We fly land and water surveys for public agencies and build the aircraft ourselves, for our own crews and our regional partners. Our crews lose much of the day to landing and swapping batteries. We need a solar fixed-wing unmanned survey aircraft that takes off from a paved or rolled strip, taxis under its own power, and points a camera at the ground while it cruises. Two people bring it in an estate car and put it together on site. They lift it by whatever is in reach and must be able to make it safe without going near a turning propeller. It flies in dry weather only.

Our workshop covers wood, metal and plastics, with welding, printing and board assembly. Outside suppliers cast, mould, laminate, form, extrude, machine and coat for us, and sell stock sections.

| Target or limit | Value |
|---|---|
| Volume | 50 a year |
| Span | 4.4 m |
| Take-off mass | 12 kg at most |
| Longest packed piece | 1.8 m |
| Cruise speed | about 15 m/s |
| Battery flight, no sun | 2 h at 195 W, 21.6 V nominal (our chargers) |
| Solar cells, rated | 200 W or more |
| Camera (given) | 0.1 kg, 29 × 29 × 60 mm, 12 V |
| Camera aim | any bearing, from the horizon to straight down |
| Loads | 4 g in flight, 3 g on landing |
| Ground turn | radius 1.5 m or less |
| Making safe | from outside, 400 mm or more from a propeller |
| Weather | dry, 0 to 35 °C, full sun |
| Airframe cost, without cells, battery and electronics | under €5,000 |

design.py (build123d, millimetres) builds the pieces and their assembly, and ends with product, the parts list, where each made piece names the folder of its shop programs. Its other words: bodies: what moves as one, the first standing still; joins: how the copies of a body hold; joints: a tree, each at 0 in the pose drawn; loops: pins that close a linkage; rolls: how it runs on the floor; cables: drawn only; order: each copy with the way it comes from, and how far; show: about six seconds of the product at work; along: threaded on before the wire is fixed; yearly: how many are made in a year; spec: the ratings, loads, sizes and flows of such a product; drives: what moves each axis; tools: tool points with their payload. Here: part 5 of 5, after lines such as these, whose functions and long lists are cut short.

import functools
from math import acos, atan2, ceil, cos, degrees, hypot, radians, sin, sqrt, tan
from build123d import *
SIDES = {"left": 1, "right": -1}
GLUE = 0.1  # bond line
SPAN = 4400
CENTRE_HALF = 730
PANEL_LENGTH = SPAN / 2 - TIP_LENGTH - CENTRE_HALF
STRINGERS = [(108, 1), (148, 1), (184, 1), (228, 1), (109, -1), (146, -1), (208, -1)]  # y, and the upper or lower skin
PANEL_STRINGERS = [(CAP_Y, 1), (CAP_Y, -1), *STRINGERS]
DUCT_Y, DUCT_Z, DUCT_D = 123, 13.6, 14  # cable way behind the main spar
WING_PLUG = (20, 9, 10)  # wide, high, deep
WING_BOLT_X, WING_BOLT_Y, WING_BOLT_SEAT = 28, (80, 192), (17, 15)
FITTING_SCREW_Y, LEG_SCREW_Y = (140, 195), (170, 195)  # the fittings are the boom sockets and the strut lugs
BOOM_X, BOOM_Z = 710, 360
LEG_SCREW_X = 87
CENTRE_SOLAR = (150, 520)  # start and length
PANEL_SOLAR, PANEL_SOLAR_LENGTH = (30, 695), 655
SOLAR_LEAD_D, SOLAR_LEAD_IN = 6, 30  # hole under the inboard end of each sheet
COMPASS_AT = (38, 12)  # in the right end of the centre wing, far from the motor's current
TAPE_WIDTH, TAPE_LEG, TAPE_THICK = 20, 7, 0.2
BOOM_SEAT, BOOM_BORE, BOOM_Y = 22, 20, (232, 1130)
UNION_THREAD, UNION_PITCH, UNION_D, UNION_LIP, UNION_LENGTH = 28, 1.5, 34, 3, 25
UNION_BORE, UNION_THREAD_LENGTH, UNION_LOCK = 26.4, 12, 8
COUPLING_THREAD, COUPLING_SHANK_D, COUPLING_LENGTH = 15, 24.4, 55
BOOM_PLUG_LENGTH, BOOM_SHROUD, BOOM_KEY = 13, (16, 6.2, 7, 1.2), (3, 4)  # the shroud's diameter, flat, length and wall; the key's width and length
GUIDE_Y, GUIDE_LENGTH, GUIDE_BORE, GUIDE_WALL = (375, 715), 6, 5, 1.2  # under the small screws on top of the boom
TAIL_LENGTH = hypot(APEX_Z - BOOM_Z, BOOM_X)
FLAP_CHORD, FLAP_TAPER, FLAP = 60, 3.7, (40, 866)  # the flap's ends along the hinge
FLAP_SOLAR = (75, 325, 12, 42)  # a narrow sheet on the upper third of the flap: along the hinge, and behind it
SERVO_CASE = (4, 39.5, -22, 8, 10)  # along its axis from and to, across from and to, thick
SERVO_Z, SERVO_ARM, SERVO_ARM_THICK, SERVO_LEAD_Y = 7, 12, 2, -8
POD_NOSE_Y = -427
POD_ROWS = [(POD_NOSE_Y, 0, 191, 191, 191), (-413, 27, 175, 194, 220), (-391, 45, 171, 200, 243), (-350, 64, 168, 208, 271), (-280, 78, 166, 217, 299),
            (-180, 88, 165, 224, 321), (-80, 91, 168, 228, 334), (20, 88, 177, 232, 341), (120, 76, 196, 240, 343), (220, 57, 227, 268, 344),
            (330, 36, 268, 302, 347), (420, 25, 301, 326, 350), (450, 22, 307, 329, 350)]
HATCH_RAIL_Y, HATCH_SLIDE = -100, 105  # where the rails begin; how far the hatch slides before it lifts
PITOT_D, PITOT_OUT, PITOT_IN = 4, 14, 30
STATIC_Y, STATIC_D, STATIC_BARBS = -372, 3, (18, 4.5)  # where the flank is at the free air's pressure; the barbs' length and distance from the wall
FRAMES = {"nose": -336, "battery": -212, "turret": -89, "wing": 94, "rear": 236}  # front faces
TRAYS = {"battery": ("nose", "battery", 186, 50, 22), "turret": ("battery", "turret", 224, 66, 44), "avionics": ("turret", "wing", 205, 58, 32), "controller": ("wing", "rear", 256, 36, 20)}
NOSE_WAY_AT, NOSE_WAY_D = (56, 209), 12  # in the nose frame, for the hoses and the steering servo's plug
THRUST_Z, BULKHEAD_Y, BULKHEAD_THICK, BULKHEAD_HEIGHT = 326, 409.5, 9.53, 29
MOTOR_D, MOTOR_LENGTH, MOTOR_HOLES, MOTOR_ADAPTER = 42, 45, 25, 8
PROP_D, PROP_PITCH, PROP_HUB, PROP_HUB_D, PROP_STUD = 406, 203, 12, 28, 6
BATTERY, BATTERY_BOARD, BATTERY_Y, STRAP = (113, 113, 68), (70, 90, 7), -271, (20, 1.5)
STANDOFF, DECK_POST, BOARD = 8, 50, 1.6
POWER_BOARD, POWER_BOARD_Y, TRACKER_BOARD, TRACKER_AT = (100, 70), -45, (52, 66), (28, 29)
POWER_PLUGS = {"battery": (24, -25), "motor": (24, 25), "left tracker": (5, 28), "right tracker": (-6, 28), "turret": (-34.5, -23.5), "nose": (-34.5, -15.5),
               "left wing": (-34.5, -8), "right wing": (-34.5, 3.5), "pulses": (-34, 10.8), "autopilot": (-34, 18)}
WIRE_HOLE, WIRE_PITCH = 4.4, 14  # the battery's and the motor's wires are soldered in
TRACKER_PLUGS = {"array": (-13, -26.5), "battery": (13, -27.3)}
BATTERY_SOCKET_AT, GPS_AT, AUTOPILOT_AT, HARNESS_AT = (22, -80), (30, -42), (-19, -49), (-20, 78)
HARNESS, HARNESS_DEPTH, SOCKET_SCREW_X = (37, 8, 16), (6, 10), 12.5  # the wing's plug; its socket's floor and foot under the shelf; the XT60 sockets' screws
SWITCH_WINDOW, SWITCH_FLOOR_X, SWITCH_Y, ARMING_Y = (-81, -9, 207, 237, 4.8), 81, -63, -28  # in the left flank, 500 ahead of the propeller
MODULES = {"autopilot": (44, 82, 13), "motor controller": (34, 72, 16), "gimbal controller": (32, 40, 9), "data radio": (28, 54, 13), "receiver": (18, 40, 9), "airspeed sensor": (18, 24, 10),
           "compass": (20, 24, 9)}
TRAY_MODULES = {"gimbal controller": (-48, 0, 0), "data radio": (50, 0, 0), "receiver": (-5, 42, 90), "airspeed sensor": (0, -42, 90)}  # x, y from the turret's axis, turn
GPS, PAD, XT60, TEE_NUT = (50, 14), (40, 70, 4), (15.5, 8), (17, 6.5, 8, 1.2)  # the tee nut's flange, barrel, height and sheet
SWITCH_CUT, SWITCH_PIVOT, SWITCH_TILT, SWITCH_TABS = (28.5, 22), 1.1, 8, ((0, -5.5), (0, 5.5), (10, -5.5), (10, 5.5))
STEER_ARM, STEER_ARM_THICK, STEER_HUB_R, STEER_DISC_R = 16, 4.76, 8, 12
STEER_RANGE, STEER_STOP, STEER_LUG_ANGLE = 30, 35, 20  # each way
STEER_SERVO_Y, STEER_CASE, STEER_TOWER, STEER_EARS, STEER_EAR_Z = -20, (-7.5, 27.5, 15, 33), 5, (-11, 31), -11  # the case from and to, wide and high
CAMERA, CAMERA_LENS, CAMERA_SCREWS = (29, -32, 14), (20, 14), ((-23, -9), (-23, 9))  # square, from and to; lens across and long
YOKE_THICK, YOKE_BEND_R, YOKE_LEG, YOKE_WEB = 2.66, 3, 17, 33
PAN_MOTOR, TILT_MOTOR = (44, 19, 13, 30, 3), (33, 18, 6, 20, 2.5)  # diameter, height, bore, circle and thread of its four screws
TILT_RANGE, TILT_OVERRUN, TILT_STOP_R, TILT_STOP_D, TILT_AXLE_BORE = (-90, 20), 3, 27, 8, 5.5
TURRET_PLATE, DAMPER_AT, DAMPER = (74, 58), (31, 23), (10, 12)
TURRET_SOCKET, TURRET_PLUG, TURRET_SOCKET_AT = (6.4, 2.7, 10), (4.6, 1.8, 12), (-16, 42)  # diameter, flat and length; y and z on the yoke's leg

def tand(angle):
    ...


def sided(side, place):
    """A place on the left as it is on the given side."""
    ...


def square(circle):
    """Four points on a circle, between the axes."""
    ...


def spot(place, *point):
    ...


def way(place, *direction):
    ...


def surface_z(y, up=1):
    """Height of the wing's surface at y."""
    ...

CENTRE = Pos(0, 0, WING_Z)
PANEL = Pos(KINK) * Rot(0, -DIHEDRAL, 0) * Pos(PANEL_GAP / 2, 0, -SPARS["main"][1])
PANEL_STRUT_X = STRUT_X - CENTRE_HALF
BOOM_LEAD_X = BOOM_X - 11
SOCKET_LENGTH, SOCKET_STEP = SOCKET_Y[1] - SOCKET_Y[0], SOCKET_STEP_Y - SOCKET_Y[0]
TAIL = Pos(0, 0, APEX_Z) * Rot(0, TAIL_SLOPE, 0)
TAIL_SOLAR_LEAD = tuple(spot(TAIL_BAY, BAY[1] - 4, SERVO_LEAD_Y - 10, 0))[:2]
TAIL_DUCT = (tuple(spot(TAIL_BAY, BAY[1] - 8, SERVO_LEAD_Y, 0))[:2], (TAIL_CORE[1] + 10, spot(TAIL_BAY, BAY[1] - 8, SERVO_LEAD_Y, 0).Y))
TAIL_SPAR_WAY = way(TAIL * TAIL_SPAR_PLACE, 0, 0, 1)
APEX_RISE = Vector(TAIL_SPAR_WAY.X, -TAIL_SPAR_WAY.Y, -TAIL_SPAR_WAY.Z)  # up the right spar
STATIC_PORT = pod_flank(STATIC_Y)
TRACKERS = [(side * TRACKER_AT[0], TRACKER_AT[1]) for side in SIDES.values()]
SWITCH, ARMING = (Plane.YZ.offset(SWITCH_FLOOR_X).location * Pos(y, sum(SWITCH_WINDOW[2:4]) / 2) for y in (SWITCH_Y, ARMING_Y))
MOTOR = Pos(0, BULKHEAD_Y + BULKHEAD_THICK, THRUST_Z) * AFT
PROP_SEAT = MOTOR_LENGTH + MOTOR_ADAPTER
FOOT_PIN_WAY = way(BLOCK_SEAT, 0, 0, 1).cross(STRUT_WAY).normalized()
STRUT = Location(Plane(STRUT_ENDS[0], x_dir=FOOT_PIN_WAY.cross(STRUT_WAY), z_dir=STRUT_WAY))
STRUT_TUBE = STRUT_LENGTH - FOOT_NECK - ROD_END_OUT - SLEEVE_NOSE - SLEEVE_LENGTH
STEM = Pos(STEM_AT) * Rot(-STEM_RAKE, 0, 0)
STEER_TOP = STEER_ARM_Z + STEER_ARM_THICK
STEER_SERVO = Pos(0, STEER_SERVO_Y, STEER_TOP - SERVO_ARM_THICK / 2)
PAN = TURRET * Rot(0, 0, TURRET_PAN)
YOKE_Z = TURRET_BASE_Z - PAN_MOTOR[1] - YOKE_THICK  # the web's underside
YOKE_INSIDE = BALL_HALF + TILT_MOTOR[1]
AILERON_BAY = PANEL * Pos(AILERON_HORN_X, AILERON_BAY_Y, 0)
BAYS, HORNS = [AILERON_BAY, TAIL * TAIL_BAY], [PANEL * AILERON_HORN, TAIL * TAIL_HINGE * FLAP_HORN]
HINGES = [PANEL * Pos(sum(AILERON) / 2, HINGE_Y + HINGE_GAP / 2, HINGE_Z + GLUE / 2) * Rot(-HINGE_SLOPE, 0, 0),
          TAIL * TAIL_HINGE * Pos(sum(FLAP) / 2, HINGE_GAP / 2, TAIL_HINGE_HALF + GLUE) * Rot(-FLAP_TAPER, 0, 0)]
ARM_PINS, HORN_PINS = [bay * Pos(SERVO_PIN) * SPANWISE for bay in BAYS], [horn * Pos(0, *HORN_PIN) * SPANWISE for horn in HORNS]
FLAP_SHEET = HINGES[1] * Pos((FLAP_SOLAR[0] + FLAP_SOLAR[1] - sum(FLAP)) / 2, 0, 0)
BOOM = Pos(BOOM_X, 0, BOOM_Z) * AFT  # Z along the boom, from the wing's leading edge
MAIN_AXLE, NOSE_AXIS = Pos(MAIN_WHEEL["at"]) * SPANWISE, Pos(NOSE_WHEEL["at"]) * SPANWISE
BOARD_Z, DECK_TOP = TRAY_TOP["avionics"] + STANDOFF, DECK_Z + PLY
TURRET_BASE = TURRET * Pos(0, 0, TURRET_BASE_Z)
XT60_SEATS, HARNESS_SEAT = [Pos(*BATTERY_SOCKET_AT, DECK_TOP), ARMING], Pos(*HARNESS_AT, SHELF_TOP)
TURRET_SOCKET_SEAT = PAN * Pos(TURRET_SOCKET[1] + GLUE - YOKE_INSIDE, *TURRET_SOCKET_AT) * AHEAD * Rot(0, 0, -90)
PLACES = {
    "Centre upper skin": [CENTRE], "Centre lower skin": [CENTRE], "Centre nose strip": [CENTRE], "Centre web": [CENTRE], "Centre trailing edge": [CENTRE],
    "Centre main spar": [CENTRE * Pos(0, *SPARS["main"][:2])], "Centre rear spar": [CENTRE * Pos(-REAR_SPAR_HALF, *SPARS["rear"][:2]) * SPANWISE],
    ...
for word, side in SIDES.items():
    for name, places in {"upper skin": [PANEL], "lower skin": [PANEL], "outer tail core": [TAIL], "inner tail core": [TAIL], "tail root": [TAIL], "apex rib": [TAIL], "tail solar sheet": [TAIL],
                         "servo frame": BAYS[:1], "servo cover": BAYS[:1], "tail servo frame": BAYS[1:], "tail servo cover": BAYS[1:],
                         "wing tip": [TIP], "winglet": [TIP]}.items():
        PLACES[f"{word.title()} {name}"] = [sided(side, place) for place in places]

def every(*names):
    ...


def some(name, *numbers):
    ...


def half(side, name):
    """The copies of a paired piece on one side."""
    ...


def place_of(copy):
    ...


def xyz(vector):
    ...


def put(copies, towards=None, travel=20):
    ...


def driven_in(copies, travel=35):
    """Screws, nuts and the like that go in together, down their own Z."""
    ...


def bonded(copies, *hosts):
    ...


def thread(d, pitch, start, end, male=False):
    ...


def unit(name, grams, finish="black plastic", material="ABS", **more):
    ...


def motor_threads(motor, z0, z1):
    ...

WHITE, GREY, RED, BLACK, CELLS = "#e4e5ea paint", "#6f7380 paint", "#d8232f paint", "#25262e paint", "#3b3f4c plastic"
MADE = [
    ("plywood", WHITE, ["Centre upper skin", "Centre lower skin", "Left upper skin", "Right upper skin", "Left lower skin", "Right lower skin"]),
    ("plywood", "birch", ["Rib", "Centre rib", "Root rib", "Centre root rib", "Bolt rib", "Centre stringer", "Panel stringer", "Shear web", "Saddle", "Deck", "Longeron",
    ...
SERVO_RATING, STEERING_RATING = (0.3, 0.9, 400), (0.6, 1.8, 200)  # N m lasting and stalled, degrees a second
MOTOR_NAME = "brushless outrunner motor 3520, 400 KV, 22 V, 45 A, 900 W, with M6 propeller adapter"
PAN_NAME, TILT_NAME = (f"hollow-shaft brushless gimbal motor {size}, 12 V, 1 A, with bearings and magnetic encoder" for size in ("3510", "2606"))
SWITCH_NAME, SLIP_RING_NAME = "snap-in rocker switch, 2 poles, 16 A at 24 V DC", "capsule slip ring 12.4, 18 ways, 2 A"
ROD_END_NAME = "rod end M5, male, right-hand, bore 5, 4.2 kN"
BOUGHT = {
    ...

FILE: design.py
    "Pitot tube": unit("pitot tube 4 x 44", 2, "aluminium", "aluminium"), "Hatch washer": unit("rubber sealing washer 3 x 7 x 1", 0.05, "grey rubber", "rubber EPDM"),
    "Tee nut": unit("tee nut M5 x 8, four prongs, steel", 2.7, "zinc steel", "mild steel", threads=[thread(5, 0.8, (0, 0, TEE_NUT[3] - TEE_NUT[2]), (0, 0, TEE_NUT[3]))]),
    "Motor stator": unit(MOTOR_NAME, 125, "#25262e paint", "aluminium", threads=[thread(3, 0.5, (x, y, 0), (x, y, 6)) for x, y in square(MOTOR_HOLES)]),
    "Motor rotor": unit(MOTOR_NAME, 95, "aluminium", "steel", threads=[thread(PROP_STUD, 1, (0, 0, PROP_SEAT + PROP_HUB - 3), (0, 0, PROP_SEAT + PROP_HUB + 10), True)]),
    "Propeller": unit("pusher propeller 16 x 8, two blades, glass-filled nylon", 58, "#c9cad2 plastic", "PA6-GF30"),
    "Spinner nut": unit("spinner nut M6, 22 x 24", 13, "aluminium", "aluminium", threads=[thread(PROP_STUD, 1, (0, 0, 0), (0, 0, 12))]),
    "Battery": unit("lithium-ion battery 6S6P 18650, 21.6 V, 21 Ah, 454 Wh, 60 A, with 70 A fuse, protection, balancer, thermistor and XT60 lead", 1850, "blue plastic", "PVC"),
    "Battery strap": unit("hook-and-loop strap 20 x 400", 8, "black fabric", "webbing", flexible=True), "Battery pad": unit("self-adhesive rubber pad 84 x 14 x 3", 4, "black rubber", "rubber EPDM"),
    "Standoff": unit("brass spacer M3 x 8, hexagonal, tapped through", 1.41, "brass", "brass", threads=[thread(3, 0.5, (0, 0, 0), (0, 0, STANDOFF))]),
    "Deck post": unit("brass spacer M3 x 50, hexagonal, with a stud of 6", 11.1, "brass", "brass",
                      threads=[thread(3, 0.5, (0, 0, 0), (0, 0, -6), True), thread(3, 0.5, (0, 0, DECK_POST), (0, 0, DECK_POST - 6))]),
    "Autopilot": unit("autopilot 5 V 2 W with gyros, accelerometers, barometer with a hose barb, CAN bus and 8 servo outputs", 38), "Autopilot pad": unit("self-adhesive damping foam pad 40 x 70 x 4", 2, "grey foam", "foam"),
    "Satellite receiver": unit("satellite receiver 5 V 0.3 W", 32), "Data radio": unit("data and video radio 5 V 3 W with video input and whip antenna", 34),
    "Receiver": unit("control receiver 2.4 GHz 5 V 0.3 W", 9), "Airspeed sensor": unit("differential airspeed sensor 5 V", 5),
    "Gimbal controller": unit("two-axis brushless gimbal controller 12 V 2 A with encoder inputs", 14), "Motor controller": unit("sensorless brushless motor controller 6S 60 A with brake and heat sink", 68),
    "Array switch housing": unit(SWITCH_NAME, 10.9, material="pa66"), "Array switch rocker": unit(SWITCH_NAME, 3.6, material="pa66"),
    "Deck socket": unit("panel socket XT60, 60 A", 7, "yellow plastic", "PA6", threads=[thread(3, 0.5, (x, 0, 0), (x, 0, -3.5)) for x in (-SOCKET_SCREW_X, SOCKET_SCREW_X)]),
    "Arming plug": unit("arming plug XT60, bridged, 60 A", 6, "red plastic", "PA6"),
    "Battery plug": unit("plug XT60 on the battery's lead, 60 A", 5, "yellow plastic", "PA6"),
    "Rod end body": unit(ROD_END_NAME, 9.2, "zinc steel", "zinc steel", threads=[thread(5, 0.8, (0, 0, -33), (0, 0, -13), True)]), "Rod end ball": unit(ROD_END_NAME, 3.8, "chrome", "bearing steel"),
    "Main tyre": unit("cellular rubber tyre 78 x 26", 36, "#33343c rubber", "rubber"), "Nose tyre": unit("cellular rubber tyre 50 x 17", 10, "#33343c rubber", "rubber"),
    "Steering bush": unit("flanged plain bush 8 x 10 x 7.5, flange 15, plastic", 0.45, "dark grey plastic", "filled pa6 with solid lubricant"),
    "Damper": unit("rubber buffer mount 10 x 12 M3, two tapped holes", 2.5, "black rubber", "rubber", threads=[thread(3, 0.5, (0, 0, 0), (0, 0, 4.5)), thread(3, 0.5, (0, 0, DAMPER[1]), (0, 0, DAMPER[1] - 4.5))]),
    "Pan stator": unit(PAN_NAME, 45, "#25262e paint", "aluminium", threads=motor_threads(PAN_MOTOR, 0, 4.5)),
    "Pan rotor": unit(PAN_NAME, 35, "#25262e paint", "aluminium", threads=motor_threads(PAN_MOTOR, PAN_MOTOR[1], PAN_MOTOR[1] - 4.5)),
    "Tilt stator": unit(TILT_NAME, 26, "#25262e paint", "aluminium", threads=motor_threads(TILT_MOTOR, 0, 4.5)),
    "Tilt rotor": unit(TILT_NAME, 20, "#25262e paint", "aluminium", threads=motor_threads(TILT_MOTOR, TILT_MOTOR[1], TILT_MOTOR[1] - 4.5)),
    "Slip ring body": unit(SLIP_RING_NAME, 7), "Slip ring rotor": unit(SLIP_RING_NAME, 2),
    "Camera": unit("zoom camera 29 x 29, 12 V 3 W, with inertial sensor", 85, material="aluminium",
                   threads=[thread(2.5, 0.45, (CAMERA[0] / 2, y, z), (CAMERA[0] / 2 - 4.5, y, z)) for y, z in CAMERA_SCREWS]),
    "Camera window": unit("coated glass window 26 x 2", 2.7, "clear", "glass"),
}
PIECES = {name: {"folder": name.lower().replace(" ", "_"), "material": material, "finish": finish} for material, finish, names in MADE for name in names} | BOUGHT
PIECES |= {f"{word} tail servo {part}": {**PIECES[f"{word} servo {part}"], "finish": RED} for word in ("Left", "Right") for part in ("frame", "cover")}
PIECES["Union nut"]["threads"] = [thread(UNION_THREAD, UNION_PITCH, (0, 0, UNION_LENGTH - UNION_THREAD_LENGTH), (0, 0, UNION_LENGTH))]
PIECES["Tail coupling"]["threads"] = [thread(UNION_THREAD, UNION_PITCH, (0, 0, 0), (0, 0, COUPLING_THREAD), True)]

UP, DOWN, FRONT, BACK, LEFT, RIGHT = (Vector(v) for v in ((0, 0, 1), (0, 0, -1), (0, -1, 0), (0, 1, 0), (1, 0, 0), (-1, 0, 0)))
BODIES, JOINS, JOINTS, LOOPS, DRIVES, GROUPS, MAIN_GEAR, FIELD = {"airframe": []}, [], [], [], [], [], [], []


def hinge(name, moves, place, axis=(0, 0, 1), on="airframe", **more):
    JOINTS.append({"name": name, "type": "hinge", "on": on, "moves": name, "at": xyz(place.position), "axis": xyz(way(place, *axis)), **more})
    BODIES[name] = moves


def linkage(name, servo, rating, rod, clips, pins, gain):
    """A servo's arm and its pushrod close a four-bar on a surface or on the nose leg; gain is the driven arm over the servo's, both square to the rod."""
    rated, peak, speed = rating
    hinge(f"{name} servo", servo[1:], place_of(servo[1]))
    hinge(f"{name} rod", [rod, *clips], pins[0], on=f"{name} servo")
    LOOPS.append({"between": [f"{name} rod", name], "at": xyz(pins[1].position), "axis": xyz(way(pins[1], 0, 0, 1))})
    DRIVES.append({"joint": name, "by": servo, "rated": round(rated * gain, 2), "peak": round(peak * gain, 2), "speed": round(speed / gain), "brake": False})
    JOINS.extend([clip, rod, "clamp"] for clip in clips)


def horn_lever(k):
    """From the hinge of the aileron (k = 0) or the tail flap (k = 1) to the line of its pushrod."""
    pin = HORN_PINS[k].position
    return abs((HINGES[k].position - pin).dot(way(HORN_PINS[k], 0, 0, 1).cross(ARM_PINS[k].position - pin).normalized()))


def servo_steps(side, k, word):
    """Fits the servo of the aileron (k = 0) or the tail flap (k = 1) on one side."""
    bay, mine = sided(side, BAYS[k]), lambda name, count=1: half(side, name)[k * count:(k + 1) * count]
    under, inboard = way(bay, 0, 0, -1), way(bay, -side, 0, 0)
    return [put(mine("Servo case") + mine("Servo output"), under), driven_in(mine("Servo screw", 2)), put(mine("Pushrod"), inboard, 12),
            put(mine("Rod clip", 2), -inboard, 6), put(f"{word} {'tail ' * k}servo cover-1", under), driven_in(mine("Cover screw", 4))]


def wheel_steps(where, side, bearings, spacer):
    hub, tyre = (f"{where} {name}-{1 + (side < 0)}" for name in ("hub", "tyre"))
    rings = [[f"{where} inner ring-{k}", f"{where} outer ring-{k}"] for k in bearings]
    JOINS.extend([[tyre, hub, "glue"], *[[pair[1], hub, "press"] for pair in rings]])
    return [put(hub), put(rings[0], side * RIGHT), put(spacer, side * LEFT), put(rings[1], side * LEFT), put(tyre, side * LEFT, 30)]


def stringer_steps(copies, places, skins, ribs):
    """Each stringer is pressed into its notches, square to the upper or the lower skin."""
    for copy, (_, up) in zip(copies, places):
        JOINS.extend(bonded(copy, skins[up < 0], *ribs))
    return [put(copy, way(place_of(copy), 0, -1, 0), 10) for copy in copies]


CENTRE_SKINS, CENTRE_HARDPOINTS = every("Centre upper skin", "Centre lower skin"), [copy for side in SIDES.values() for copy in half(side, "Hardpoint")[:2]]
CENTRE_RIB_COPIES = every("Centre rib", "Bolt rib") + CENTRE_HARDPOINTS
JOINS += bonded(CENTRE_RIB_COPIES + every("Centre root rib", "Lock block"), "Centre main spar-1", *CENTRE_SKINS) + bonded(CENTRE_RIB_COPIES, "Centre rear spar-1")
JOINS += bonded("Shear web-1", *every("Spar cap", "Centre rib", "Bolt rib")) + [[cap, skin, "glue"] for cap, skin in zip(every("Spar cap"), CENTRE_SKINS)] + bonded("Compass-1", "Centre root rib-2")
JOINS += bonded(CENTRE_SKINS, "Centre nose strip-1", "Centre web-1") + bonded("Centre trailing edge-1", "Centre web-1")
JOINS += [[grommet, rib, "glue"] for grommet, rib in zip(every("Grommet"), [copy for side in SIDES.values() for name in ("Hardpoint", "Strut hardpoint") for copy in half(side, name)])]
JOINS += bonded(every("Centre solar sheet", "Nacelle", "Rear fairing", "Bolt patch"), "Centre upper skin-1")
for word, side in SIDES.items():
    for k, (name, mouth) in enumerate((("Boom socket", BACK), ("Tail coupling", FRONT))):
        holder, receptacle, dowel = half(side, name)[0], half(side, "Boom receptacle")[k], half(side, "Boom dowel")[k]
        JOINS += bonded([receptacle, dowel], holder)
        GROUPS.append({"group": f"{word} {name.lower()}", "steps": [put(holder), put(receptacle, mouth, SOCKET_LENGTH), driven_in([dowel], 6)]})
GROUPS.append({"group": "centre wing", "steps": [
    put("Centre main spar-1"), put(CENTRE_RIB_COPIES + every("Lock block"), LEFT, 2 * CENTRE_HALF + 10), put("Centre rear spar-1", LEFT, 2 * CENTRE_HALF + 10),
    *[put(half(side, "Grommet")[:2] + half(side, "Centre root rib"), side * LEFT, 8.5) for side in SIDES.values()], put("Wing receptacle-1", LEFT), put(["Wing receptacle-2", "Compass-1"], RIGHT),
    put("Shear web-1", UP, 30), put("Spar cap-1", way(place_of("Spar cap-1"), 0, -1, 0)), put("Spar cap-2", DOWN),
    *stringer_steps(every("Centre stringer"), STRINGERS, CENTRE_SKINS, every("Centre rib")),
    put("Centre nose strip-1", FRONT), put("Centre web-1", BACK), put("Centre lower skin-1", DOWN), put("Centre upper skin-1", UP, 30), put("Centre trailing edge-1", BACK),
    put(every("Centre solar sheet", "Rear fairing"), UP, 30), put(every("Nacelle"), UP, 30),
    *[put(f"@{word} boom socket", BACK, SOCKET_LENGTH) for word in SIDES], driven_in(every("Nacelle screw"), 45)]})

for word, side in (("Left", 1), ("Right", -1)):
    n, lower = 1 + (side < 0), word.lower()
    one = lambda name, k=0: half(side, name)[k]
    panel, tail, strut = sided(side, PANEL), sided(side, TAIL), sided(side, STRUT)
    outboard, normal, spar_way = way(panel, side, 0, 0), way(tail, 0, 0, 1), way(place_of(one("Tail spar")), 0, 0, 1)
    skins, cores = [f"{word} upper skin-1", f"{word} lower skin-1"], [f"{word} outer tail core-1", f"{word} inner tail core-1"]
    ribs = half(side, "Rib") + [one("Root rib"), one("Strut hardpoint")]
    spars, edges = [one("Panel main spar"), one("Panel rear spar")], [one("Panel trailing edge"), one("Tip trailing edge")]

    aileron, flap = every("Aileron", "Tail flap") if side > 0 else every("Right aileron", "Right tail flap")
    surfaces = {"aileron": [aileron, one("Horn"), one("Aileron tube")], "tail flap": [flap, one("Horn", 1), one("Flap tube"), one("Flap solar sheet")]}
    for name, (surface, horn, torque_tube, *_) in surfaces.items():
        JOINS += bonded([horn, torque_tube], surface) + bonded(horn, torque_tube)
        GROUPS.append({"group": f"{lower} {name}", "steps": [put(surface), put(horn, way(place_of(horn), 0, 0, -1)), put(torque_tube, way(place_of(horn), 1, 0, 0), FLAP[1])]})

    JOINS += bonded(ribs, *spars, *skins) + bonded(skins, one("Panel nose strip"), one("Panel web")) + bonded(edges, one("Panel web")) + bonded([*spars, f"{word} winglet-1"], f"{word} wing tip-1")
    JOINS += bonded(one("Main joiner"), spars[0]) + bonded(one("Rear joiner"), spars[1]) + bonded(half(side, "Panel solar sheet"), skins[0]) + bonded(f"{word} servo frame-1", skins[1])
    JOINS += bonded(one("Wing plug"), one("Root rib")) + bonded(one("Wing receptacle"), one("Centre root rib")) + bonded(one("Aileron tape"), skins[0], aileron)
    GROUPS.append({"group": f"{lower} lower skin", "steps": [put(skins[1]), put(f"{word} servo frame-1", UP)]})
    GROUPS.append({"group": f"{lower} panel", "steps": [
        put(spars[0]), put(ribs, outboard, PANEL_LENGTH + 30), put(spars[1], outboard, PANEL_LENGTH + 30), put(one("Rear joiner"), -outboard, 50),
        put(one("Grommet", 2), outboard, 10), put(one("Wing plug"), side * RIGHT), *stringer_steps(half(side, "Panel stringer"), PANEL_STRINGERS, skins, half(side, "Rib")),
        put(one("Panel nose strip"), FRONT), put(one("Panel web"), BACK), put(f"@{lower} lower skin", DOWN), put(skins[0], UP, 30), put(edges, BACK),
        put(f"{word} wing tip-1", outboard), put(f"{word} winglet-1", BACK, 10),
        put(half(side, "Panel solar sheet"), UP, 30), put(one("Aileron tape"), BACK), put(f"@{lower} aileron", way(place_of(one("Aileron tape")), 0, 1, -0.5)), *servo_steps(side, 0, word)]})

    JOINS += bonded(one("Boom socket"), one("Nacelle")) + bonded([*half(side, "Boom plug"), one("Ferrule")], one("Boom"))
    GROUPS.append({"group": f"{lower} boom", "steps": [
        put(one("Boom")), put(one("Ferrule"), BACK, 50), put(one("Union nut"), FRONT, BOOM_Y[1] - BOOM_Y[0]),
        put(half(side, "Cable guide"), FRONT, GUIDE_Y[1]), driven_in(half(side, "Guide screw"), 10), put(one("Boom plug"), FRONT), put(one("Boom plug", 1), BACK)]})

    JOINS += bonded([*cores, f"{word} tail root-1", f"{word} apex rib-1"], one("Tail spar")) + bonded([cores[0], f"{word} tail root-1", f"{word} apex rib-1"], cores[1])
    JOINS += bonded([one("Tail coupling"), one("Tail cone")], f"{word} tail root-1")
    JOINS += bonded([f"{word} tail solar sheet-1", f"{word} tail servo frame-1", one("Flap tape")], cores[0]) + bonded([one("Flap tape"), one("Flap solar sheet")], flap)
    GROUPS.append({"group": f"{lower} tail", "steps": [
        put(cores[1]), put(one("Tail spar"), normal), put(cores[0], normal), put(f"{word} tail servo frame-1", -normal), put(f"{word} tail root-1", spar_way, 40), put(f"{word} apex rib-1", -spar_way, 40),
        put(f"@{lower} tail coupling", FRONT, 50), put(one("Tail cone"), BACK), put(f"{word} tail solar sheet-1", normal),
        put(one("Flap tape"), BACK), put(f"@{lower} tail flap", way(place_of(one("Flap tape")), 0, 1, -0.5)), put(one("Flap solar sheet"), normal), *servo_steps(side, 1, word)]})

    for k, (name, tape, swing) in enumerate((("aileron", "Aileron tape", 20), ("tail flap", "Flap tape", 25))):
        hinge(f"{lower} {name}", surfaces[name], sided(side, HINGES[k]), (-1, 0, 0), range=[-swing, swing], flexes=one(tape))
        linkage(f"{lower} {name}", [one("Servo case", k), one("Servo output", k)], SERVO_RATING, one("Pushrod", k), half(side, "Rod clip")[2 * k:2 * k + 2],
                [sided(side, pins[k]) for pins in (ARM_PINS, HORN_PINS)], horn_lever(k) / SERVO_ARM)

    hinge(f"{lower} wheel", [one("Main hub"), one("Main tyre"), *half(side, "Main outer ring")], sided(side, MAIN_AXLE), (0, 0, side))
    GROUPS.append({"group": f"{lower} wheel", "steps": wheel_steps("Main", side, (2 * n - 1, 2 * n), one("Main spacer", 1))})
    MAIN_GEAR += [driven_in([one("Axle block")]), driven_in(half(side, "Axle block screw")), put(one("Main spacer"), side * LEFT), put(f"@{lower} wheel", side * LEFT),
                  driven_in([one("Main axle bolt")], 45), driven_in([one("Lock nut M5", 1)], 12)]

    JOINS += bonded([one("Strut foot"), one("Strut sleeve"), one("Strut band")], one("Strut tube"))
    GROUPS.append({"group": f"{lower} strut", "steps": [
        put([one("Rod end body"), one("Rod end ball")]), put(one("Jam nut"), way(strut, 0, 0, -1)), put(one("Strut sleeve"), way(strut, 0, 0, -1)), put(one("Strut tube"), way(strut, 0, 0, -1), 30),
        put(one("Strut band"), way(strut, 0, 0, -1), STRUT_TUBE), put(one("Strut foot"), way(strut, 0, 0, -1), 30), put(one("Strut lug"), UP, 25),
        driven_in([one("Strut head pin")]), driven_in([one("Lock nut M5")], 12)]})
    slide = FOOT_PIN_WAY.cross(Vector(0.1, 0, 1)).normalized()
    FIELD += [driven_in(half(side, "Hardpoint screw")[:2]), put(one("Main joiner"), side * LEFT, 160), driven_in([one("Panel lock screw")]), put(f"@{lower} panel", outboard, 160),
              put(f"@{lower} strut", (side * slide.X, slide.Y, slide.Z), 25), driven_in(half(side, "Hardpoint screw")[2:]), driven_in([one("Strut foot pin")]), driven_in([one("Lock nut M4")], 12),
              put(f"@{lower} boom", BACK, SOCKET_LENGTH), driven_in([one("Boom screw")])]

GROUPS.append({"group": "main gear", "steps": [put("Leg bow-1"), *MAIN_GEAR]})
JOINS += bonded("Apex joiner-1", "Tail spar-1")
GROUPS.append({"group": "tail", "steps": [put("Apex joiner-1"), put("@left tail", TAIL_SPAR_WAY, 70), put("@right tail", -APEX_RISE, 70), put(every("Apex plate"), DOWN),
                                          *[driven_in(half(side, "Apex screw"), 10) for side in SIDES.values()]]})

# Nose leg; the stem, collar, knuckle and fork are TIG welded
STEM_UP = way(STEM, 0, 0, 1)
hinge("steering", [*every("Nose stem", "Knuckle", "Nose fork", "Stem collar", "Steering arm", "Nose axle bolt", "Nose spacer", "Nose inner ring", "Steering washer", "Steering screw"), "Lock nut M4-3"],
      STEM, range=[-STEER_RANGE, STEER_RANGE])
linkage("steering", every("Steering servo case", "Steering servo output"), STEERING_RATING, "Steering rod-1", some("Rod clip", 9, 10), [STEM * Pos(STEER_ARM, y, STEER_TOP - 1) for y in (STEER_SERVO_Y, 0)], 1)
hinge("nose wheel", every("Nose hub", "Nose tyre", "Nose outer ring"), NOSE_AXIS, on="steering")
JOINS += [["Knuckle-1", "Nose fork-1", "weld"], *[[ring, "Nose stem-1", "weld"] for ring in every("Knuckle", "Stem collar")], *[[copy, "Nose block-1", "press"] for copy in every("Steering bush", "Nose block insert")]]
GROUPS.append({"group": "nose wheel", "steps": [*wheel_steps("Nose", 1, (1, 2), "Nose spacer-2"), put("Nose spacer-1", RIGHT), put("Nose spacer-3", LEFT)]})
GROUPS.append({"group": "nose leg", "steps": [
    put("Nose fork-1"), put("Knuckle-1", STEM_UP), put("Nose stem-1", STEM_UP), put("Stem collar-1", STEM_UP, 80), put("@nose wheel", DOWN, 40), driven_in(["Nose axle bolt-1"]), driven_in(["Lock nut M4-3"], 12)]})
GROUPS.append({"group": "nose block", "steps": [put("Nose block-1"), driven_in(every("Nose block insert"), 10), *[driven_in([bush], 10) for bush in every("Steering bush")]]})
GROUPS.append({"group": "steering drive", "steps": [
    put(every("Steering servo case", "Steering servo output")), put("Steering rod-1", STEM_UP, 15), put("Steering arm-1", -STEM_UP, 10), put("Rod clip-9", -STEM_UP, 6),
    {"put": ["Rod clip-10"], "path": [xyz(-6 * STEM_UP), xyz(way(STEM, 0, -15, 0))]}]})

# Turret
hinge("pan", [*every("Pan rotor", "Slip ring rotor", "Yoke", "Turret dome", "Dome screw", "Tilt stator", "Tilt axle", "Tilt inner ring", "Turret socket", "Turret plug"),
              *some("Pan motor screw", 5, 6, 7, 8), *some("Tilt screw", 1, 2, 3, 4, 9, 10)], PAN)
hinge("tilt", [*every("Tilt rotor", "Ball motor half", "Ball bearing half", "Ball screw", "Camera", "Camera screw", "Camera window", "Tilt weight", "Tilt outer ring"), *some("Tilt screw", 5, 6, 7, 8)],
      PAN, (-1, 0, 0), on="pan", range=list(TILT_RANGE))
DRIVES += [{"joint": "pan", "by": ["Pan stator-1", "Pan rotor-1"], "rated": 0.08, "peak": 0.15, "speed": 90, "brake": False},
           {"joint": "tilt", "by": ["Tilt stator-1", "Tilt rotor-1"], "rated": 0.05, "peak": 0.1, "speed": 90, "brake": False}]
JOINS += bonded(every("Camera window", "Tilt weight"), "Ball motor half-1") + bonded("Tilt outer ring-1", "Ball bearing half-1") + bonded("Turret socket-1", "Yoke-1")
JOINS += bonded("Slip ring rotor-1", "Yoke-1")
TILT_WAY = way(PAN, 1, 0, 0)

GROUPS.append({"group": "camera ball", "steps": [
    put("Ball motor half-1"), put(every("Tilt stator", "Tilt rotor"), TILT_WAY), driven_in(some("Tilt screw", 5, 6, 7, 8)), put("Camera-1", -TILT_WAY, 40), driven_in(every("Camera screw")),
    put("Tilt weight-1", -TILT_WAY), put("Ball bearing half-1", -TILT_WAY), driven_in(every("Ball screw")), put(every("Tilt inner ring", "Tilt outer ring"), -TILT_WAY), put("Camera window-1", way(PAN, 0, -1, 0))]})
GROUPS.append({"group": "turret base", "steps": [put("Turret base-1"), put(every("Damper"), UP), driven_in(some("Damper screw", 1, 2, 3, 4))]})
GROUPS.append({"group": "turret", "steps": [
    put("Yoke-1"), put(every("Pan stator", "Pan rotor"), UP), driven_in(some("Pan motor screw", 5, 6, 7, 8)), put("@turret base", UP), driven_in(some("Pan motor screw", 1, 2, 3, 4)),
    put(every("Slip ring body", "Slip ring rotor"), UP, 30), driven_in(every("Slip ring screw")), put("Turret socket-1", TILT_WAY), put("@camera ball", DOWN, 80), driven_in(some("Tilt screw", 1, 2, 3, 4)),
    put("Tilt axle-1", -TILT_WAY, 25), driven_in(some("Tilt screw", 9, 10)), driven_in(every("Turret plug"), 10)]})

# Pod
hinge("propeller", every("Motor rotor", "Propeller", "Spinner nut"), MOTOR)
hinge("array switch", every("Array switch rocker"), SWITCH * Pos(0, 0, SWITCH_PIVOT), (0, 1, 0), range=[0, 2 * SWITCH_TILT], holds_by=every("Array switch rocker", "Array switch housing"))
DRIVES.append({"joint": "propeller", "by": ["Motor stator-1", "Motor rotor-1"], "rated": 0.7, "peak": 1.05, "speed": 45000, "brake": False})
FRAME_COPIES, HALVES = ["Nose frame-1", "Battery frame-1", "Turret frame-1", "Wing frame-2", "Rear frame-1"], every("Left pod half", "Right pod half")
JOINS += bonded([*FRAME_COPIES, "Nose plug-1"], *HALVES) + bonded(HALVES[0], HALVES[1]) + bonded("Saddle-1", *every("Wing frame", "Rear frame", "Saddle spacer")) + bonded("Pitot tube-1", "Nose plug-1")
JOINS += [join for name, tray in TRAYS.items() for join in bonded(f"{name.title()} tray-1", *every(*[f"{end.title()} frame" for end in tray[:2]]))]
JOINS += [[*every(name), "glue"] for name in ("Nose frame", "Wing frame")]
JOINS += [join for longeron, hull in zip(every("Longeron"), HALVES) for join in bonded(longeron, hull, *FRAME_COPIES[:4])]
JOINS += bonded("Hatch post-1", "Nose frame-1") + bonded("Hatch bridge-1", "Battery frame-1") + bonded(every("Hatch rail", "Left root fairing", "Right root fairing"), "Hatch-1")
JOINS += bonded(every("Motor beam"), *every("Wing frame", "Rear frame")) + [[copy, hull, "glue"] for name in ("Motor beam", "Static port") for copy, hull in zip(every(name), HALVES)]
JOINS += bonded("Switch panel-1", HALVES[0]) + bonded("Harness shelf-1", "Wing frame-1", *every("Longeron", "Harness socket"))
JOINS += bonded(every("Autopilot pad", "Satellite receiver"), "Deck-1") + bonded("Autopilot-1", "Autopilot pad-1") + bonded(every(*map(str.capitalize, TRAY_MODULES)), "Turret tray-1")
JOINS += bonded("Motor controller-1", "Controller tray-1") + bonded("Battery pad-1", "Nose frame-2") + bonded("Battery pad-2", "Battery frame-1")
JOINS += [*[[nut, "Saddle-1", "press"] for nut in every("Tee nut")], ["Hatch insert-1", "Hatch post-1", "press"], *[[insert, "Hatch bridge-1", "press"] for insert in some("Hatch insert", 2, 3)],
          ["Array switch housing-1", "Switch panel-1", "snap"], ["Battery plug-1", "Deck socket-1", "press"], ["Arming plug-1", "Deck socket-2", "press"],
          ["Harness plug-1", "Harness socket-1", "press"], ["Turret plug-1", "Turret socket-1", "press"], ["Battery strap-1", "Battery-1", "tie"], ["Battery strap-1", "Battery tray-1", "tie"]]
GROUPS += [
    {"group": "avionics tray", "steps": [put("Avionics tray-1"), put(every("Standoff"), UP), driven_in(every("Standoff screw"))]},
    {"group": "saddle", "steps": [put("Saddle-1"), driven_in(every("Tee nut"), 12), put(every("Saddle spacer"), UP)]},
    {"group": "deck", "steps": [put("Deck-1"), put("Deck socket-1", DOWN), driven_in(some("Socket screw", 1, 2)), put(every("Autopilot pad", "Satellite receiver"), UP), put("Autopilot-1", UP)]},
    {"group": "left hull", "steps": [put(HALVES[0]), put("Static port-1", way(STATIC_PORT, 0, 0, -1), 10), put("Switch panel-1", RIGHT), put("Deck socket-2", RIGHT), driven_in(some("Socket screw", 3, 4)),
                                     put(every("Array switch housing", "Array switch rocker"), LEFT, 40)]},
    {"group": "right hull", "steps": [put(HALVES[1]), put("Static port-2", way(place_of("Static port-2"), 0, 0, -1), 10)]},
    {"group": "hatch", "steps": [put("Hatch-1"), put(every("Hatch rail"), DOWN), put("Left root fairing-1", LEFT), put("Right root fairing-1", RIGHT)]},
    {"group": "motor", "steps": [put("Motor bulkhead-1"), put(every("Motor stator", "Motor rotor"), BACK), driven_in(every("Motor screw"))]},
    {"group": "pod", "steps": [
        put("Nose frame-1"), put("Nose frame-2", BACK), put("@nose block", FRONT), driven_in(every("Nose block screw")), put("@nose leg", -STEM_UP, 80),
        put("@steering drive", STEM_UP, 40), put("Steering washer-1", STEM_UP), driven_in(["Steering screw-1", *some("Servo screw", 9, 10)]), put("Hatch post-1", UP, 30),
        *[put(copy, BACK) for copy in ("Battery tray-1", "Battery frame-1", "Hatch bridge-1", "Turret tray-1", "Turret frame-1", "@avionics tray", *every("Wing frame"), "Controller tray-1", "Rear frame-1")],
        *[driven_in([insert], 10) for insert in every("Hatch insert")], put(every("Motor beam"), BACK, 150), put("Motor controller-1", UP), put(every("Battery pad"), UP),
        put("Harness shelf-1", FRONT), put("Harness socket-1", UP), put(every("Power board", "Tracker board"), UP), driven_in(every("Board screw", "Deck post"), 10),
        put("@deck", UP, 40), driven_in(every("Deck screw")), put("@saddle", UP), put(every(*map(str.capitalize, TRAY_MODULES)), UP),
        put("Longeron-1", LEFT), put("Longeron-2", RIGHT), put("@left hull", LEFT, 100), put("Nose plug-1", RIGHT, 40), put("@right hull", RIGHT, 100), put("Pitot tube-1", FRONT, 40),
        put("@motor", BACK), *[driven_in(half(side, "Bulkhead screw"), 15) for side in SIDES.values()],
        put("@turret", DOWN, 70), driven_in(some("Damper screw", 5, 6, 7, 8)), put("Turret dome-1", DOWN, 130), driven_in(every("Dome screw"), 55)]}]
# The arming plug goes in last of all, from outside, and comes out first
ORDER = [*GROUPS, put("@pod"), put("@main gear", UP, 50), put("@centre wing", UP, 40), driven_in(every("Wing washer")), driven_in(every("Wing bolt"), 50), put(every("Bolt patch"), UP),
         driven_in(every("Harness plug"), 12), *FIELD, put("@tail", BACK, 50), driven_in(every("Set screw"), 8),
         put("Battery-1", UP, 130), {"put": ["Battery strap-1"], "in_place": "wound"}, put("Propeller-1", BACK, 30), put("Spinner nut-1", BACK), driven_in(every("Battery plug"), 15),
         {"put": ["@hatch"], "path": [[0, -HATCH_SLIDE, 0], [0, 0, 120]]}, *[driven_in([copy], 12) for pair in zip(every("Hatch washer"), every("Hatch screw")) for copy in pair], driven_in(every("Arming plug"), 25)]

# Rails
#   18 V array, 6 A a side: five sheets a side, each with its blocking diode -> harness plug, bridged in its socket -> one pole of the array switch -> tracker board -> power board, fused at 12 A
#   21.6 V battery, 60 A: the pack's own 70 A fuse and protection -> battery plug -> power board (shunts, read both ways) -> arming plug -> motor controller -> motor, 45 A;
#       pulling the arming plug out of the hull's left flank stops the motor
#   7.4 V, 3 A and 4 A peak a side, from the power board: harness plug -> aileron and flap servos (1.3 A stalled); the left rail also feeds the steering servo (1.3 A stalled)
#   12 V, 3 A, from the power board: gimbal controller -> pan motor and encoder; through the slip ring, tilt motor and encoder, and camera
#   5 V, 3 A, from the power board: autopilot -> satellite receiver, data radio, control receiver, airspeed sensor and, through the harness plug, the compass
# The autopilot's pulses reach the servos through the power board, and the motor controller and the gimbal controller by leads of their own.
# The camera's video passes the turret plug and two ways of the slip ring, and has its own lead from there to the data radio.
CABLES = []


def cable(d, colour, leaves, points, arrives, side=1, bodies=("airframe", "airframe")):
    """It leaves its first point and arrives at its last along the given ways; in between it runs fair."""
    points = [Vector(p) for p in points]
    ways = [leaves, *[(b - a).normalized() + (c - b).normalized() for a, b, c in zip(points, points[1:], points[2:])], arrives]
    flip = lambda v: xyz((side * v.X, v.Y, v.Z))
    CABLES.append({"d": d, "finish": f"{colour} rubber", "through": [[bodies[p is points[-1]], flip(p), flip(w.normalized())] for p, w in zip(points, ways)]})


def laid(d, colour, corners, bodies=("airframe", "airframe")):
    """A cable that runs straight between its corners, and round them at three diameters' radius."""
    corners = [Vector(p) for p in corners]
    ways = [(b - a).normalized() for a, b in zip(corners, corners[1:])]
    through = [(corners[0], ways[0])]
    for corner, before, after in zip(corners[1:], ways, ways[1:]):
        back = 3 * d * tand(before.get_angle(after) / 2)
        through += [(corner - before * back, before), (corner + after * back, after)]
    CABLES.append({"d": d, "finish": f"{colour} rubber", "through": [*[[bodies[0], xyz(p), xyz(w)] for p, w in through], [bodies[1], xyz(corners[-1]), xyz(ways[-1])]]})


def on_board(name, high, along=0, tracker=None):
    """A corner so high above a plug on the power board or on a tracker, and the plug."""
    (x, y), (u, v) = (POWER_PLUGS[name], (0, POWER_BOARD_Y)) if tracker is None else (TRACKER_PLUGS[name], TRACKERS[tracker])
    return [Vector(x + u + along, y + v, BOARD_Z + BOARD + z) for z in (high, 0)]


def port(name, end, across=0, clear=11):
    """A corner clear of the socket in the front (-1) or rear (1) end of a cased unit, and the socket."""
    _, long, high = MODULES[name]
    return [spot(PLACES[name.capitalize()][0], across, end * (long / 2 - 2 + out), high / 2) for out in (clear, 0)]


def xt60_pin(k, pole, clear):
    """A corner behind the battery's (k = 0) or the arming plug's socket, and its solder cup."""
    return [spot(PLACES["Deck socket"][k], pole * XT60_PIN, 0, -16 - out) for out in (clear, 0)]


def harness_foot(x):
    """From under the harness socket forward, and up over the trackers."""
    return [spot(HARNESS_SEAT, x, y, z) for y, z in ((0, -HARNESS_DEPTH[1]), (0, -20.5), (-23, -17), (-48, -2))]


# Battery, arming plug and motor; the battery socket's wires have a loop, so that the deck lifts off the boards
XT60_PIN = 3.6
for pole, colour in ((-1, "red"), (1, "black")):
    x, y, outer = BATTERY_SOCKET_AT[0] + pole * XT60_PIN, BATTERY_SOCKET_AT[1], 5 * (pole > 0)
    laid(4, colour, [(x, BATTERY_Y + BATTERY_BOARD[1] / 2, 260.5), (x, -180, 260.5), (x, -115, DECK_TOP + 22), (x, y, DECK_TOP + 22), (x, y, DECK_TOP + 7)])
    laid(4, colour, [*xt60_pin(0, pole, 13 + outer)[::-1], (-22, y, 238.6 - outer), (-22, y + 32, 238.6 - outer), *on_board("battery", 21 - outer, WIRE_PITCH * (pole > 0))])
laid(4, "red", [*on_board("motor", 30)[::-1], (48, ARMING_Y - XT60_PIN, 247.6), *xt60_pin(1, -1, 14)])
laid(4, "red", [*xt60_pin(1, 1, 13)[::-1], (49, ARMING_Y + XT60_PIN, 257), (10, -8, 257), (7.5, 50, 257), (6, 82, 268), (6, 102, 268), port("motor controller", -1, 6)[1]])
laid(4, "black", [*on_board("motor", 34, WIRE_PITCH)[::-1], (6, -8, 252), (3, 50, 257), (1.5, 82, 268), (1.5, 102, 268), port("motor controller", -1, 1.5)[1]])
for x, colour in ((-3.6, "red"), (0, "yellow"), (3.6, "black")):
    laid(3.2, colour, [*port("motor controller", 1, x)[::-1], (x, 228, 285), (x, 262, 262), (x, 300, 300), (x, 335, 285), (x, BULKHEAD_Y - 14, THRUST_Z - 17), (x, BULKHEAD_Y + BULKHEAD_THICK, THRUST_Z - 17)])

# From the autopilot: its rear socket serves the pod's middle, its front socket the turret's tray
laid(2, "black", [*port("autopilot", 1, 6)[::-1], (-4, 60, 268), (-4, 102, 268), port("motor controller", -1, -4)[1]])
laid(2.4, "black", [*port("autopilot", 1, 9.5)[::-1], *[(GPS_AT[0], GPS_AT[1] + GPS[0] / 2 + out, DECK_TOP + 6) for out in (16, 0)]])
laid(2.4, "black", [*harness_foot(0), (HARNESS_AT[0], 22, 268), *port("autopilot", 1, 1)])
for name, across, high in (("autopilot", -9, 22), ("pulses", -5, 30)):
    corner, socket = port("autopilot", 1, across, 14)
    laid(2.4, "black", [socket, corner, corner + DOWN * 30, *on_board(name, high, -5)])
for name, across, low in (("gimbal controller", -9, (-43, -112, 243)), ("receiver", -6, (-34, -108, 250)), ("airspeed sensor", -3, (-24, -172, 252)), ("data radio", 9, (46, -104, 250))):
    laid(2.4, "black", [*port("autopilot", -1, across, 13)[::-1], low, *port(name, 1)])

# Turret; each of the slip ring's two leads has nine cores
SLIP_RING_TOP = spot(TURRET_BASE, 0, 0, YOKE_THICK + 2)
laid(2.4, "red", [*on_board("turret", 23, -1)[::-1], (-38, -92, 240), (-54, -108, 234), *port("gimbal controller", 1, -5)])
laid(3, "grey", [*port("gimbal controller", -1, 4, 14)[::-1], (-30, -176, 246), SLIP_RING_TOP + (-1.5, 0, 32), SLIP_RING_TOP + (-1.5, 0, 0)])
laid(2, "yellow", [*port("data radio", -1)[::-1], (34, -180, 245), SLIP_RING_TOP + (2, 0, 31), SLIP_RING_TOP + (2, 0, 0)])
laid(1.6, "black", [*port("gimbal controller", -1, -3, 17)[::-1], (-36, -182, 240), *[spot(TURRET_BASE, *p) for p in ((-12, 0, 30), (-12, 0, 9), (-31, 0, 9), (-31, 0, -3), (3 - PAN_MOTOR[0] / 2, 0, -3))]])
laid(2.6, "grey", [spot(PAN, *p) for p in ((1.5, 0, YOKE_Z), (1.5, 0, YOKE_Z - 8.5), (YOKE_INSIDE - 3, 0, YOKE_Z - 8.5), (YOKE_INSIDE - 3, 0, TILT_MOTOR[0] / 2 - 3))], ("pan", "pan"))
laid(2.6, "grey", [*[spot(PAN, *p) for p in ((-1.5, 0, YOKE_Z), (-1.5, 0, YOKE_Z - 8.5), (-26, 16, YOKE_Z - 9))], *[spot(TURRET_SOCKET_SEAT, 0, 0, -TURRET_SOCKET[2] - out) for out in (18, 0)]], ("pan", "pan"))
laid(2.4, "grey", [*[spot(TURRET_SOCKET_SEAT, 0, 0, TURRET_PLUG[2] / 2 + out) for out in (0, 10)], *[spot(PAN, *p) for p in ((-39, -32, 27), (-48.5, -16, 12), (-51, 0, 0), (-CAMERA[0] / 2, 0, 0))]], ("pan", "tilt"))

# Nose: through the nose frame and along the hull beside the battery. Both static ports are joined; one goes on to the airspeed sensor, the other to the barometer
def nose_way(side, up):
    x, z = NOSE_WAY_AT
    return [(side * (x + out), y, z + up * 2.4 + rise) for out, y, rise in ((-0.5, -344, 0), (2, -329, 0), (7, -312, 2), (9, -235, 31), (8, -205, 31))]


def barb(k, end):
    """A corner off the front (-1) or rear (1) barb of a static port, and the barb."""
    return [spot(PLACES["Static port"][k], (1 - 2 * k) * end * (STATIC_BARBS[0] / 2 + out), 0, -STATIC_BARBS[1]) for out in (8, 0)]


laid(3, "brown", [*[spot(STEM * STEER_SERVO, STEER_CASE[0] - out, 0, -STEER_CASE[3]) for out in (0, 22)], *nose_way(-1, -1), (-70, -170, 238), (-60, -95, 238), (-56, -62, 240), *on_board("nose", 22, -2.5)])
laid(3.5, "clear", [*[(0, POD_NOSE_Y + PITOT_IN + out, POD_ROWS[0][3]) for out in (0, 7)], (34, -368, 185), *nose_way(1, -1), (52, -195, 233), *port("airspeed sensor", -1, -2.2)])
laid(3.5, "clear", [*barb(0, -1)[::-1], (22, -399, 202), (-22, -399, 202), *barb(1, -1)])
laid(3.5, "clear", [*barb(0, 1)[::-1], *nose_way(1, 1), (56, -191, 240), *port("airspeed sensor", -1, 2.2)])
laid(3.5, "clear", [*barb(1, 1)[::-1], *nose_way(-1, 1), (-52, -175, 258), *port("autopilot", -1, 3, 40)])

laid(2.4, "black", [*port("compass", 1)[::-1], *[spot(CENTRE, *p) for p in ((0, *COMPASS_AT), (0, COMPASS_AT[0], -8), (0, 62, -3), (0, DUCT_Y - 9, -3))],
                    (-2, DUCT_Y - 9, 288), spot(HARNESS_SEAT, 15, 0, 46), spot(HARNESS_SEAT, 15, 0, HARNESS[2] - HARNESS_DEPTH[0])])

for n, (word, side) in enumerate(SIDES.items()):
    duct = lambda x, dy=0, dz=0, part=CENTRE: spot(part, x, DUCT_Y + dy, DUCT_Z + dz)
    sheet = lambda x, part, dy, dz: [spot(part, x, DUCT_Y, surface_z(DUCT_Y) + GLUE), duct(x - 3, dy / 2, dz + 4, part), duct(x - 14, dy, dz, part), duct(x - 28, dy, dz, part)]
    inboard = lambda dy: [duct(x, dy, 0, PANEL) for x in (PANEL_STRUT_X, 130, 80)]
    plug = lambda dy: duct(CENTRE_HALF + WING_PLUG[2] + GLUE, dy)

    # Outer panel
    cable(2.4, "red", DOWN, [*sheet(PANEL_SOLAR[0] + SOLAR_LEAD_IN, PANEL, 0, 3), plug(-6)], RIGHT, side)
    cable(2.4, "red", DOWN, [*sheet(PANEL_SOLAR[1] + SOLAR_LEAD_IN, PANEL, -3, 0), *inboard(-3), plug(-2)], RIGHT, side)
    cable(2.2, "brown", LEFT, [*[spot(AILERON_BAY, x, y, z) for x, y, z in ((SERVO_CASE[1], SERVO_LEAD_Y, 9.5), (46, SERVO_LEAD_Y - 0.5, 10), (58, -22, 12), (54, -46, 13), (34, -56, 13))],
                               duct(620, 3, 0, PANEL), *inboard(3), plug(4)], RIGHT, side)

    # Boom and tail
    cable(4, "black", BACK, [spot(BOOM, 0, 0, BOOM_Y[0] + BOOM_PLUG_LENGTH), spot(BOOM, 0, 0, BOOM_Y[1] - BOOM_PLUG_LENGTH)], BACK, side)
    rooted = lambda dy: [spot(TAIL, TAIL_LENGTH - dy, BOOM_Y[1] + BOOM_PLUG_LENGTH + GLUE, 0), spot(TAIL, TAIL_LENGTH - dy, TAIL_DUCT[1][1] - 26, 0),
                         spot(TAIL, TAIL_DUCT[1][0] - 2, TAIL_DUCT[1][1] - dy, 0), spot(TAIL, TAIL_DUCT[1][0] - 14, TAIL_DUCT[1][1] - dy, 0), spot(TAIL, TAIL_DUCT[0][0] + 8, TAIL_DUCT[1][1] - dy, 0)]
    cable(2.2, "brown", BACK, [*rooted(-1), spot(BAYS[1], SERVO_CASE[1], SERVO_LEAD_Y, 9.5)], way(BAYS[1], -1, 0, 0), side)
    cable(1.4, "red", BACK, [*rooted(1.2), spot(TAIL, TAIL_SOLAR_LEAD[0] + 1.5, TAIL_SOLAR_LEAD[1] + 4, 0), spot(TAIL, *TAIL_SOLAR_LEAD, 5), spot(TAIL, *TAIL_SOLAR_LEAD, 9.4)], way(TAIL, 0, 0, 1), side)
    ribbon = [spot(FLAP_SHEET, 0, y, z) for y, z in ((-TAPE_WIDTH, 0.6), (-8, 0.9), (0, 3), (8, 0.9), (FLAP_SOLAR[2] + 2, 0.6))]
    cable(0.3, "grey", ribbon[1] - ribbon[0], ribbon, ribbon[4] - ribbon[3], side, ("airframe", f"{word} tail flap"))

    # Centre wing: five leads in the duct, then down through the saddle and forward between the motor's beams to the harness plug
    nacelle = lambda dy, dz: [spot(BOOM, 0, -dy, BOOM_Y[0] - BOOM_PLUG_LENGTH), *[(BOOM_X - 5, y, BOOM_Z + 1 + dy) for y in FITTING_SCREW_Y[::-1]], (BOOM_X - 7 + dy / 2, DUCT_Y + 2, BOOM_Z - 3),
                              (BOOM_LEAD_X + dy / 2, DUCT_Y + dy, 346), duct(BOOM_LEAD_X - 13, 2 * dy, dz), duct(BOOM_LEAD_X - 30, 2 * dy, dz)]
    receptacle = lambda dy: [duct(CENTRE_HALF - WING_PLUG[2], dy, -1.5), duct(BOOM_X - 10, dy, -1.5)]
    for lane, (d, colour, leaves, start, dy, dz) in enumerate(((2.6, "red", RIGHT, receptacle(-3), -3, -1.5), (2.4, "red", DOWN, sheet(CENTRE_SOLAR[0] + SOLAR_LEAD_IN, CENTRE, 0, 1), 0, 1), (1.4, "red", FRONT, nacelle(-1.5, 2.5), -3, 2.5),
                                                               (2.2, "brown", RIGHT, receptacle(3), 3, -1.5), (2.2, "brown", FRONT, nacelle(1.5, 2.5), 3, 2.5))):
        wing = [Vector(p) for p in (*start, duct(LEG_SCREW_X, dy, dz), duct(WING_BOLT_X, dy, dz), duct(13, dy, dz - 3), duct(7 - dz, dy, -15))]
        x, z = -14.5 + 2.8 * lane, 279 - 3 * side
        top = spot(HARNESS_SEAT, 5 * lane - 9, 2 * side, HARNESS[2] - HARNESS_DEPTH[0])
        pod = [(side * 4 + x / 2, DUCT_Y - 4 + dy, z + 12), (x, FRAMES["wing"] + 9, z + 1), (x, FRAMES["wing"] - 3, z - 2), top + UP * 9, top]
        cable(d, colour, Vector(side * leaves.X, leaves.Y, leaves.Z), [*[(side * p.X, p.Y, p.Z) for p in wing], *pod], DOWN)

    # From the harness socket to the power board, and by way of the array switch to the tracker
    inlet, outlet = (spot(SWITCH, *SWITCH_TABS[k - n], -22) for k in (1, 3))
    laid(3, "brown", [*harness_foot(-8 - 6 * n), (-24 - 6 * n, -20, 252), *on_board(f"{word} wing", 34, -4)])
    laid(3, "red", [*harness_foot(14 - 6 * n), (62 + 4 * n, 10, 246), (inlet.X, inlet.Y - 12 * n, 256), *[inlet + FRONT * 12] * n, inlet])
    laid(3, "red", [outlet, *[outlet + BACK * 11] * n, (outlet.X, outlet.Y + 11 * n, 243 - 4 * n), (outlet.X, 4 * n - 2, 240 - 4 * n), *on_board("array", 20 - 3 * n, 2, n)])
    laid(3, "red", [*on_board("battery", 14, -2, n)[::-1], *on_board(f"{word} tracker", 14, -2)])


product = {
    "name": "Solar fixed-wing survey aircraft, 4.4 m span",
    "yearly": 50,
    "pieces": PIECES,
    "bodies": BODIES,
    "joins": JOINS,
    "joints": JOINTS,
    "loops": LOOPS,
    "drives": DRIVES,
    "tools": [{"on": "Camera-1", "at": xyz(spot(PAN, 0, CAMERA[1], 0)), "payload_kg": 0.1}],
    "rolls": {"along": [0, -1, 0], "wheels": [["left wheel", "Main tyre-1"], ["right wheel", "Main tyre-2"], ["nose wheel", "Nose tyre-1"]]},
    "cables": CABLES,
    "order": ORDER,
    "show": [{"move": {"left aileron": 20, "right aileron": -20, "left tail flap": 25, "right tail flap": 25, "steering": 30, "pan": 60, "tilt": 20, "propeller": 360}, "seconds": 1.2},
             {"move": {"left aileron": -20, "right aileron": 20, "left tail flap": -25, "right tail flap": 25, "steering": -30, "pan": -70, "tilt": -30, "propeller": 1080}, "seconds": 1.4},
             {"move": {"left aileron": 0, "right aileron": 0, "left tail flap": 0, "right tail flap": 0, "steering": 0, "pan": -8, "tilt": 0, "propeller": 2160}, "seconds": 1},
             {"move": {"roll": 700, "left tail flap": 15, "right tail flap": 15, "pan": 170, "tilt": -90, "propeller": 6480}, "seconds": 2.6}],
    "spec": {"size": [SPAN, None, None], "grams": 11000, "volts": 21.6, "watts": 195, "run_hours": 2,
             "loads": [{"on": "Saddle-1", "newtons": 216, "way": [0, 0, -1]}]},  # what a landing at 3 g adds to the weight
}
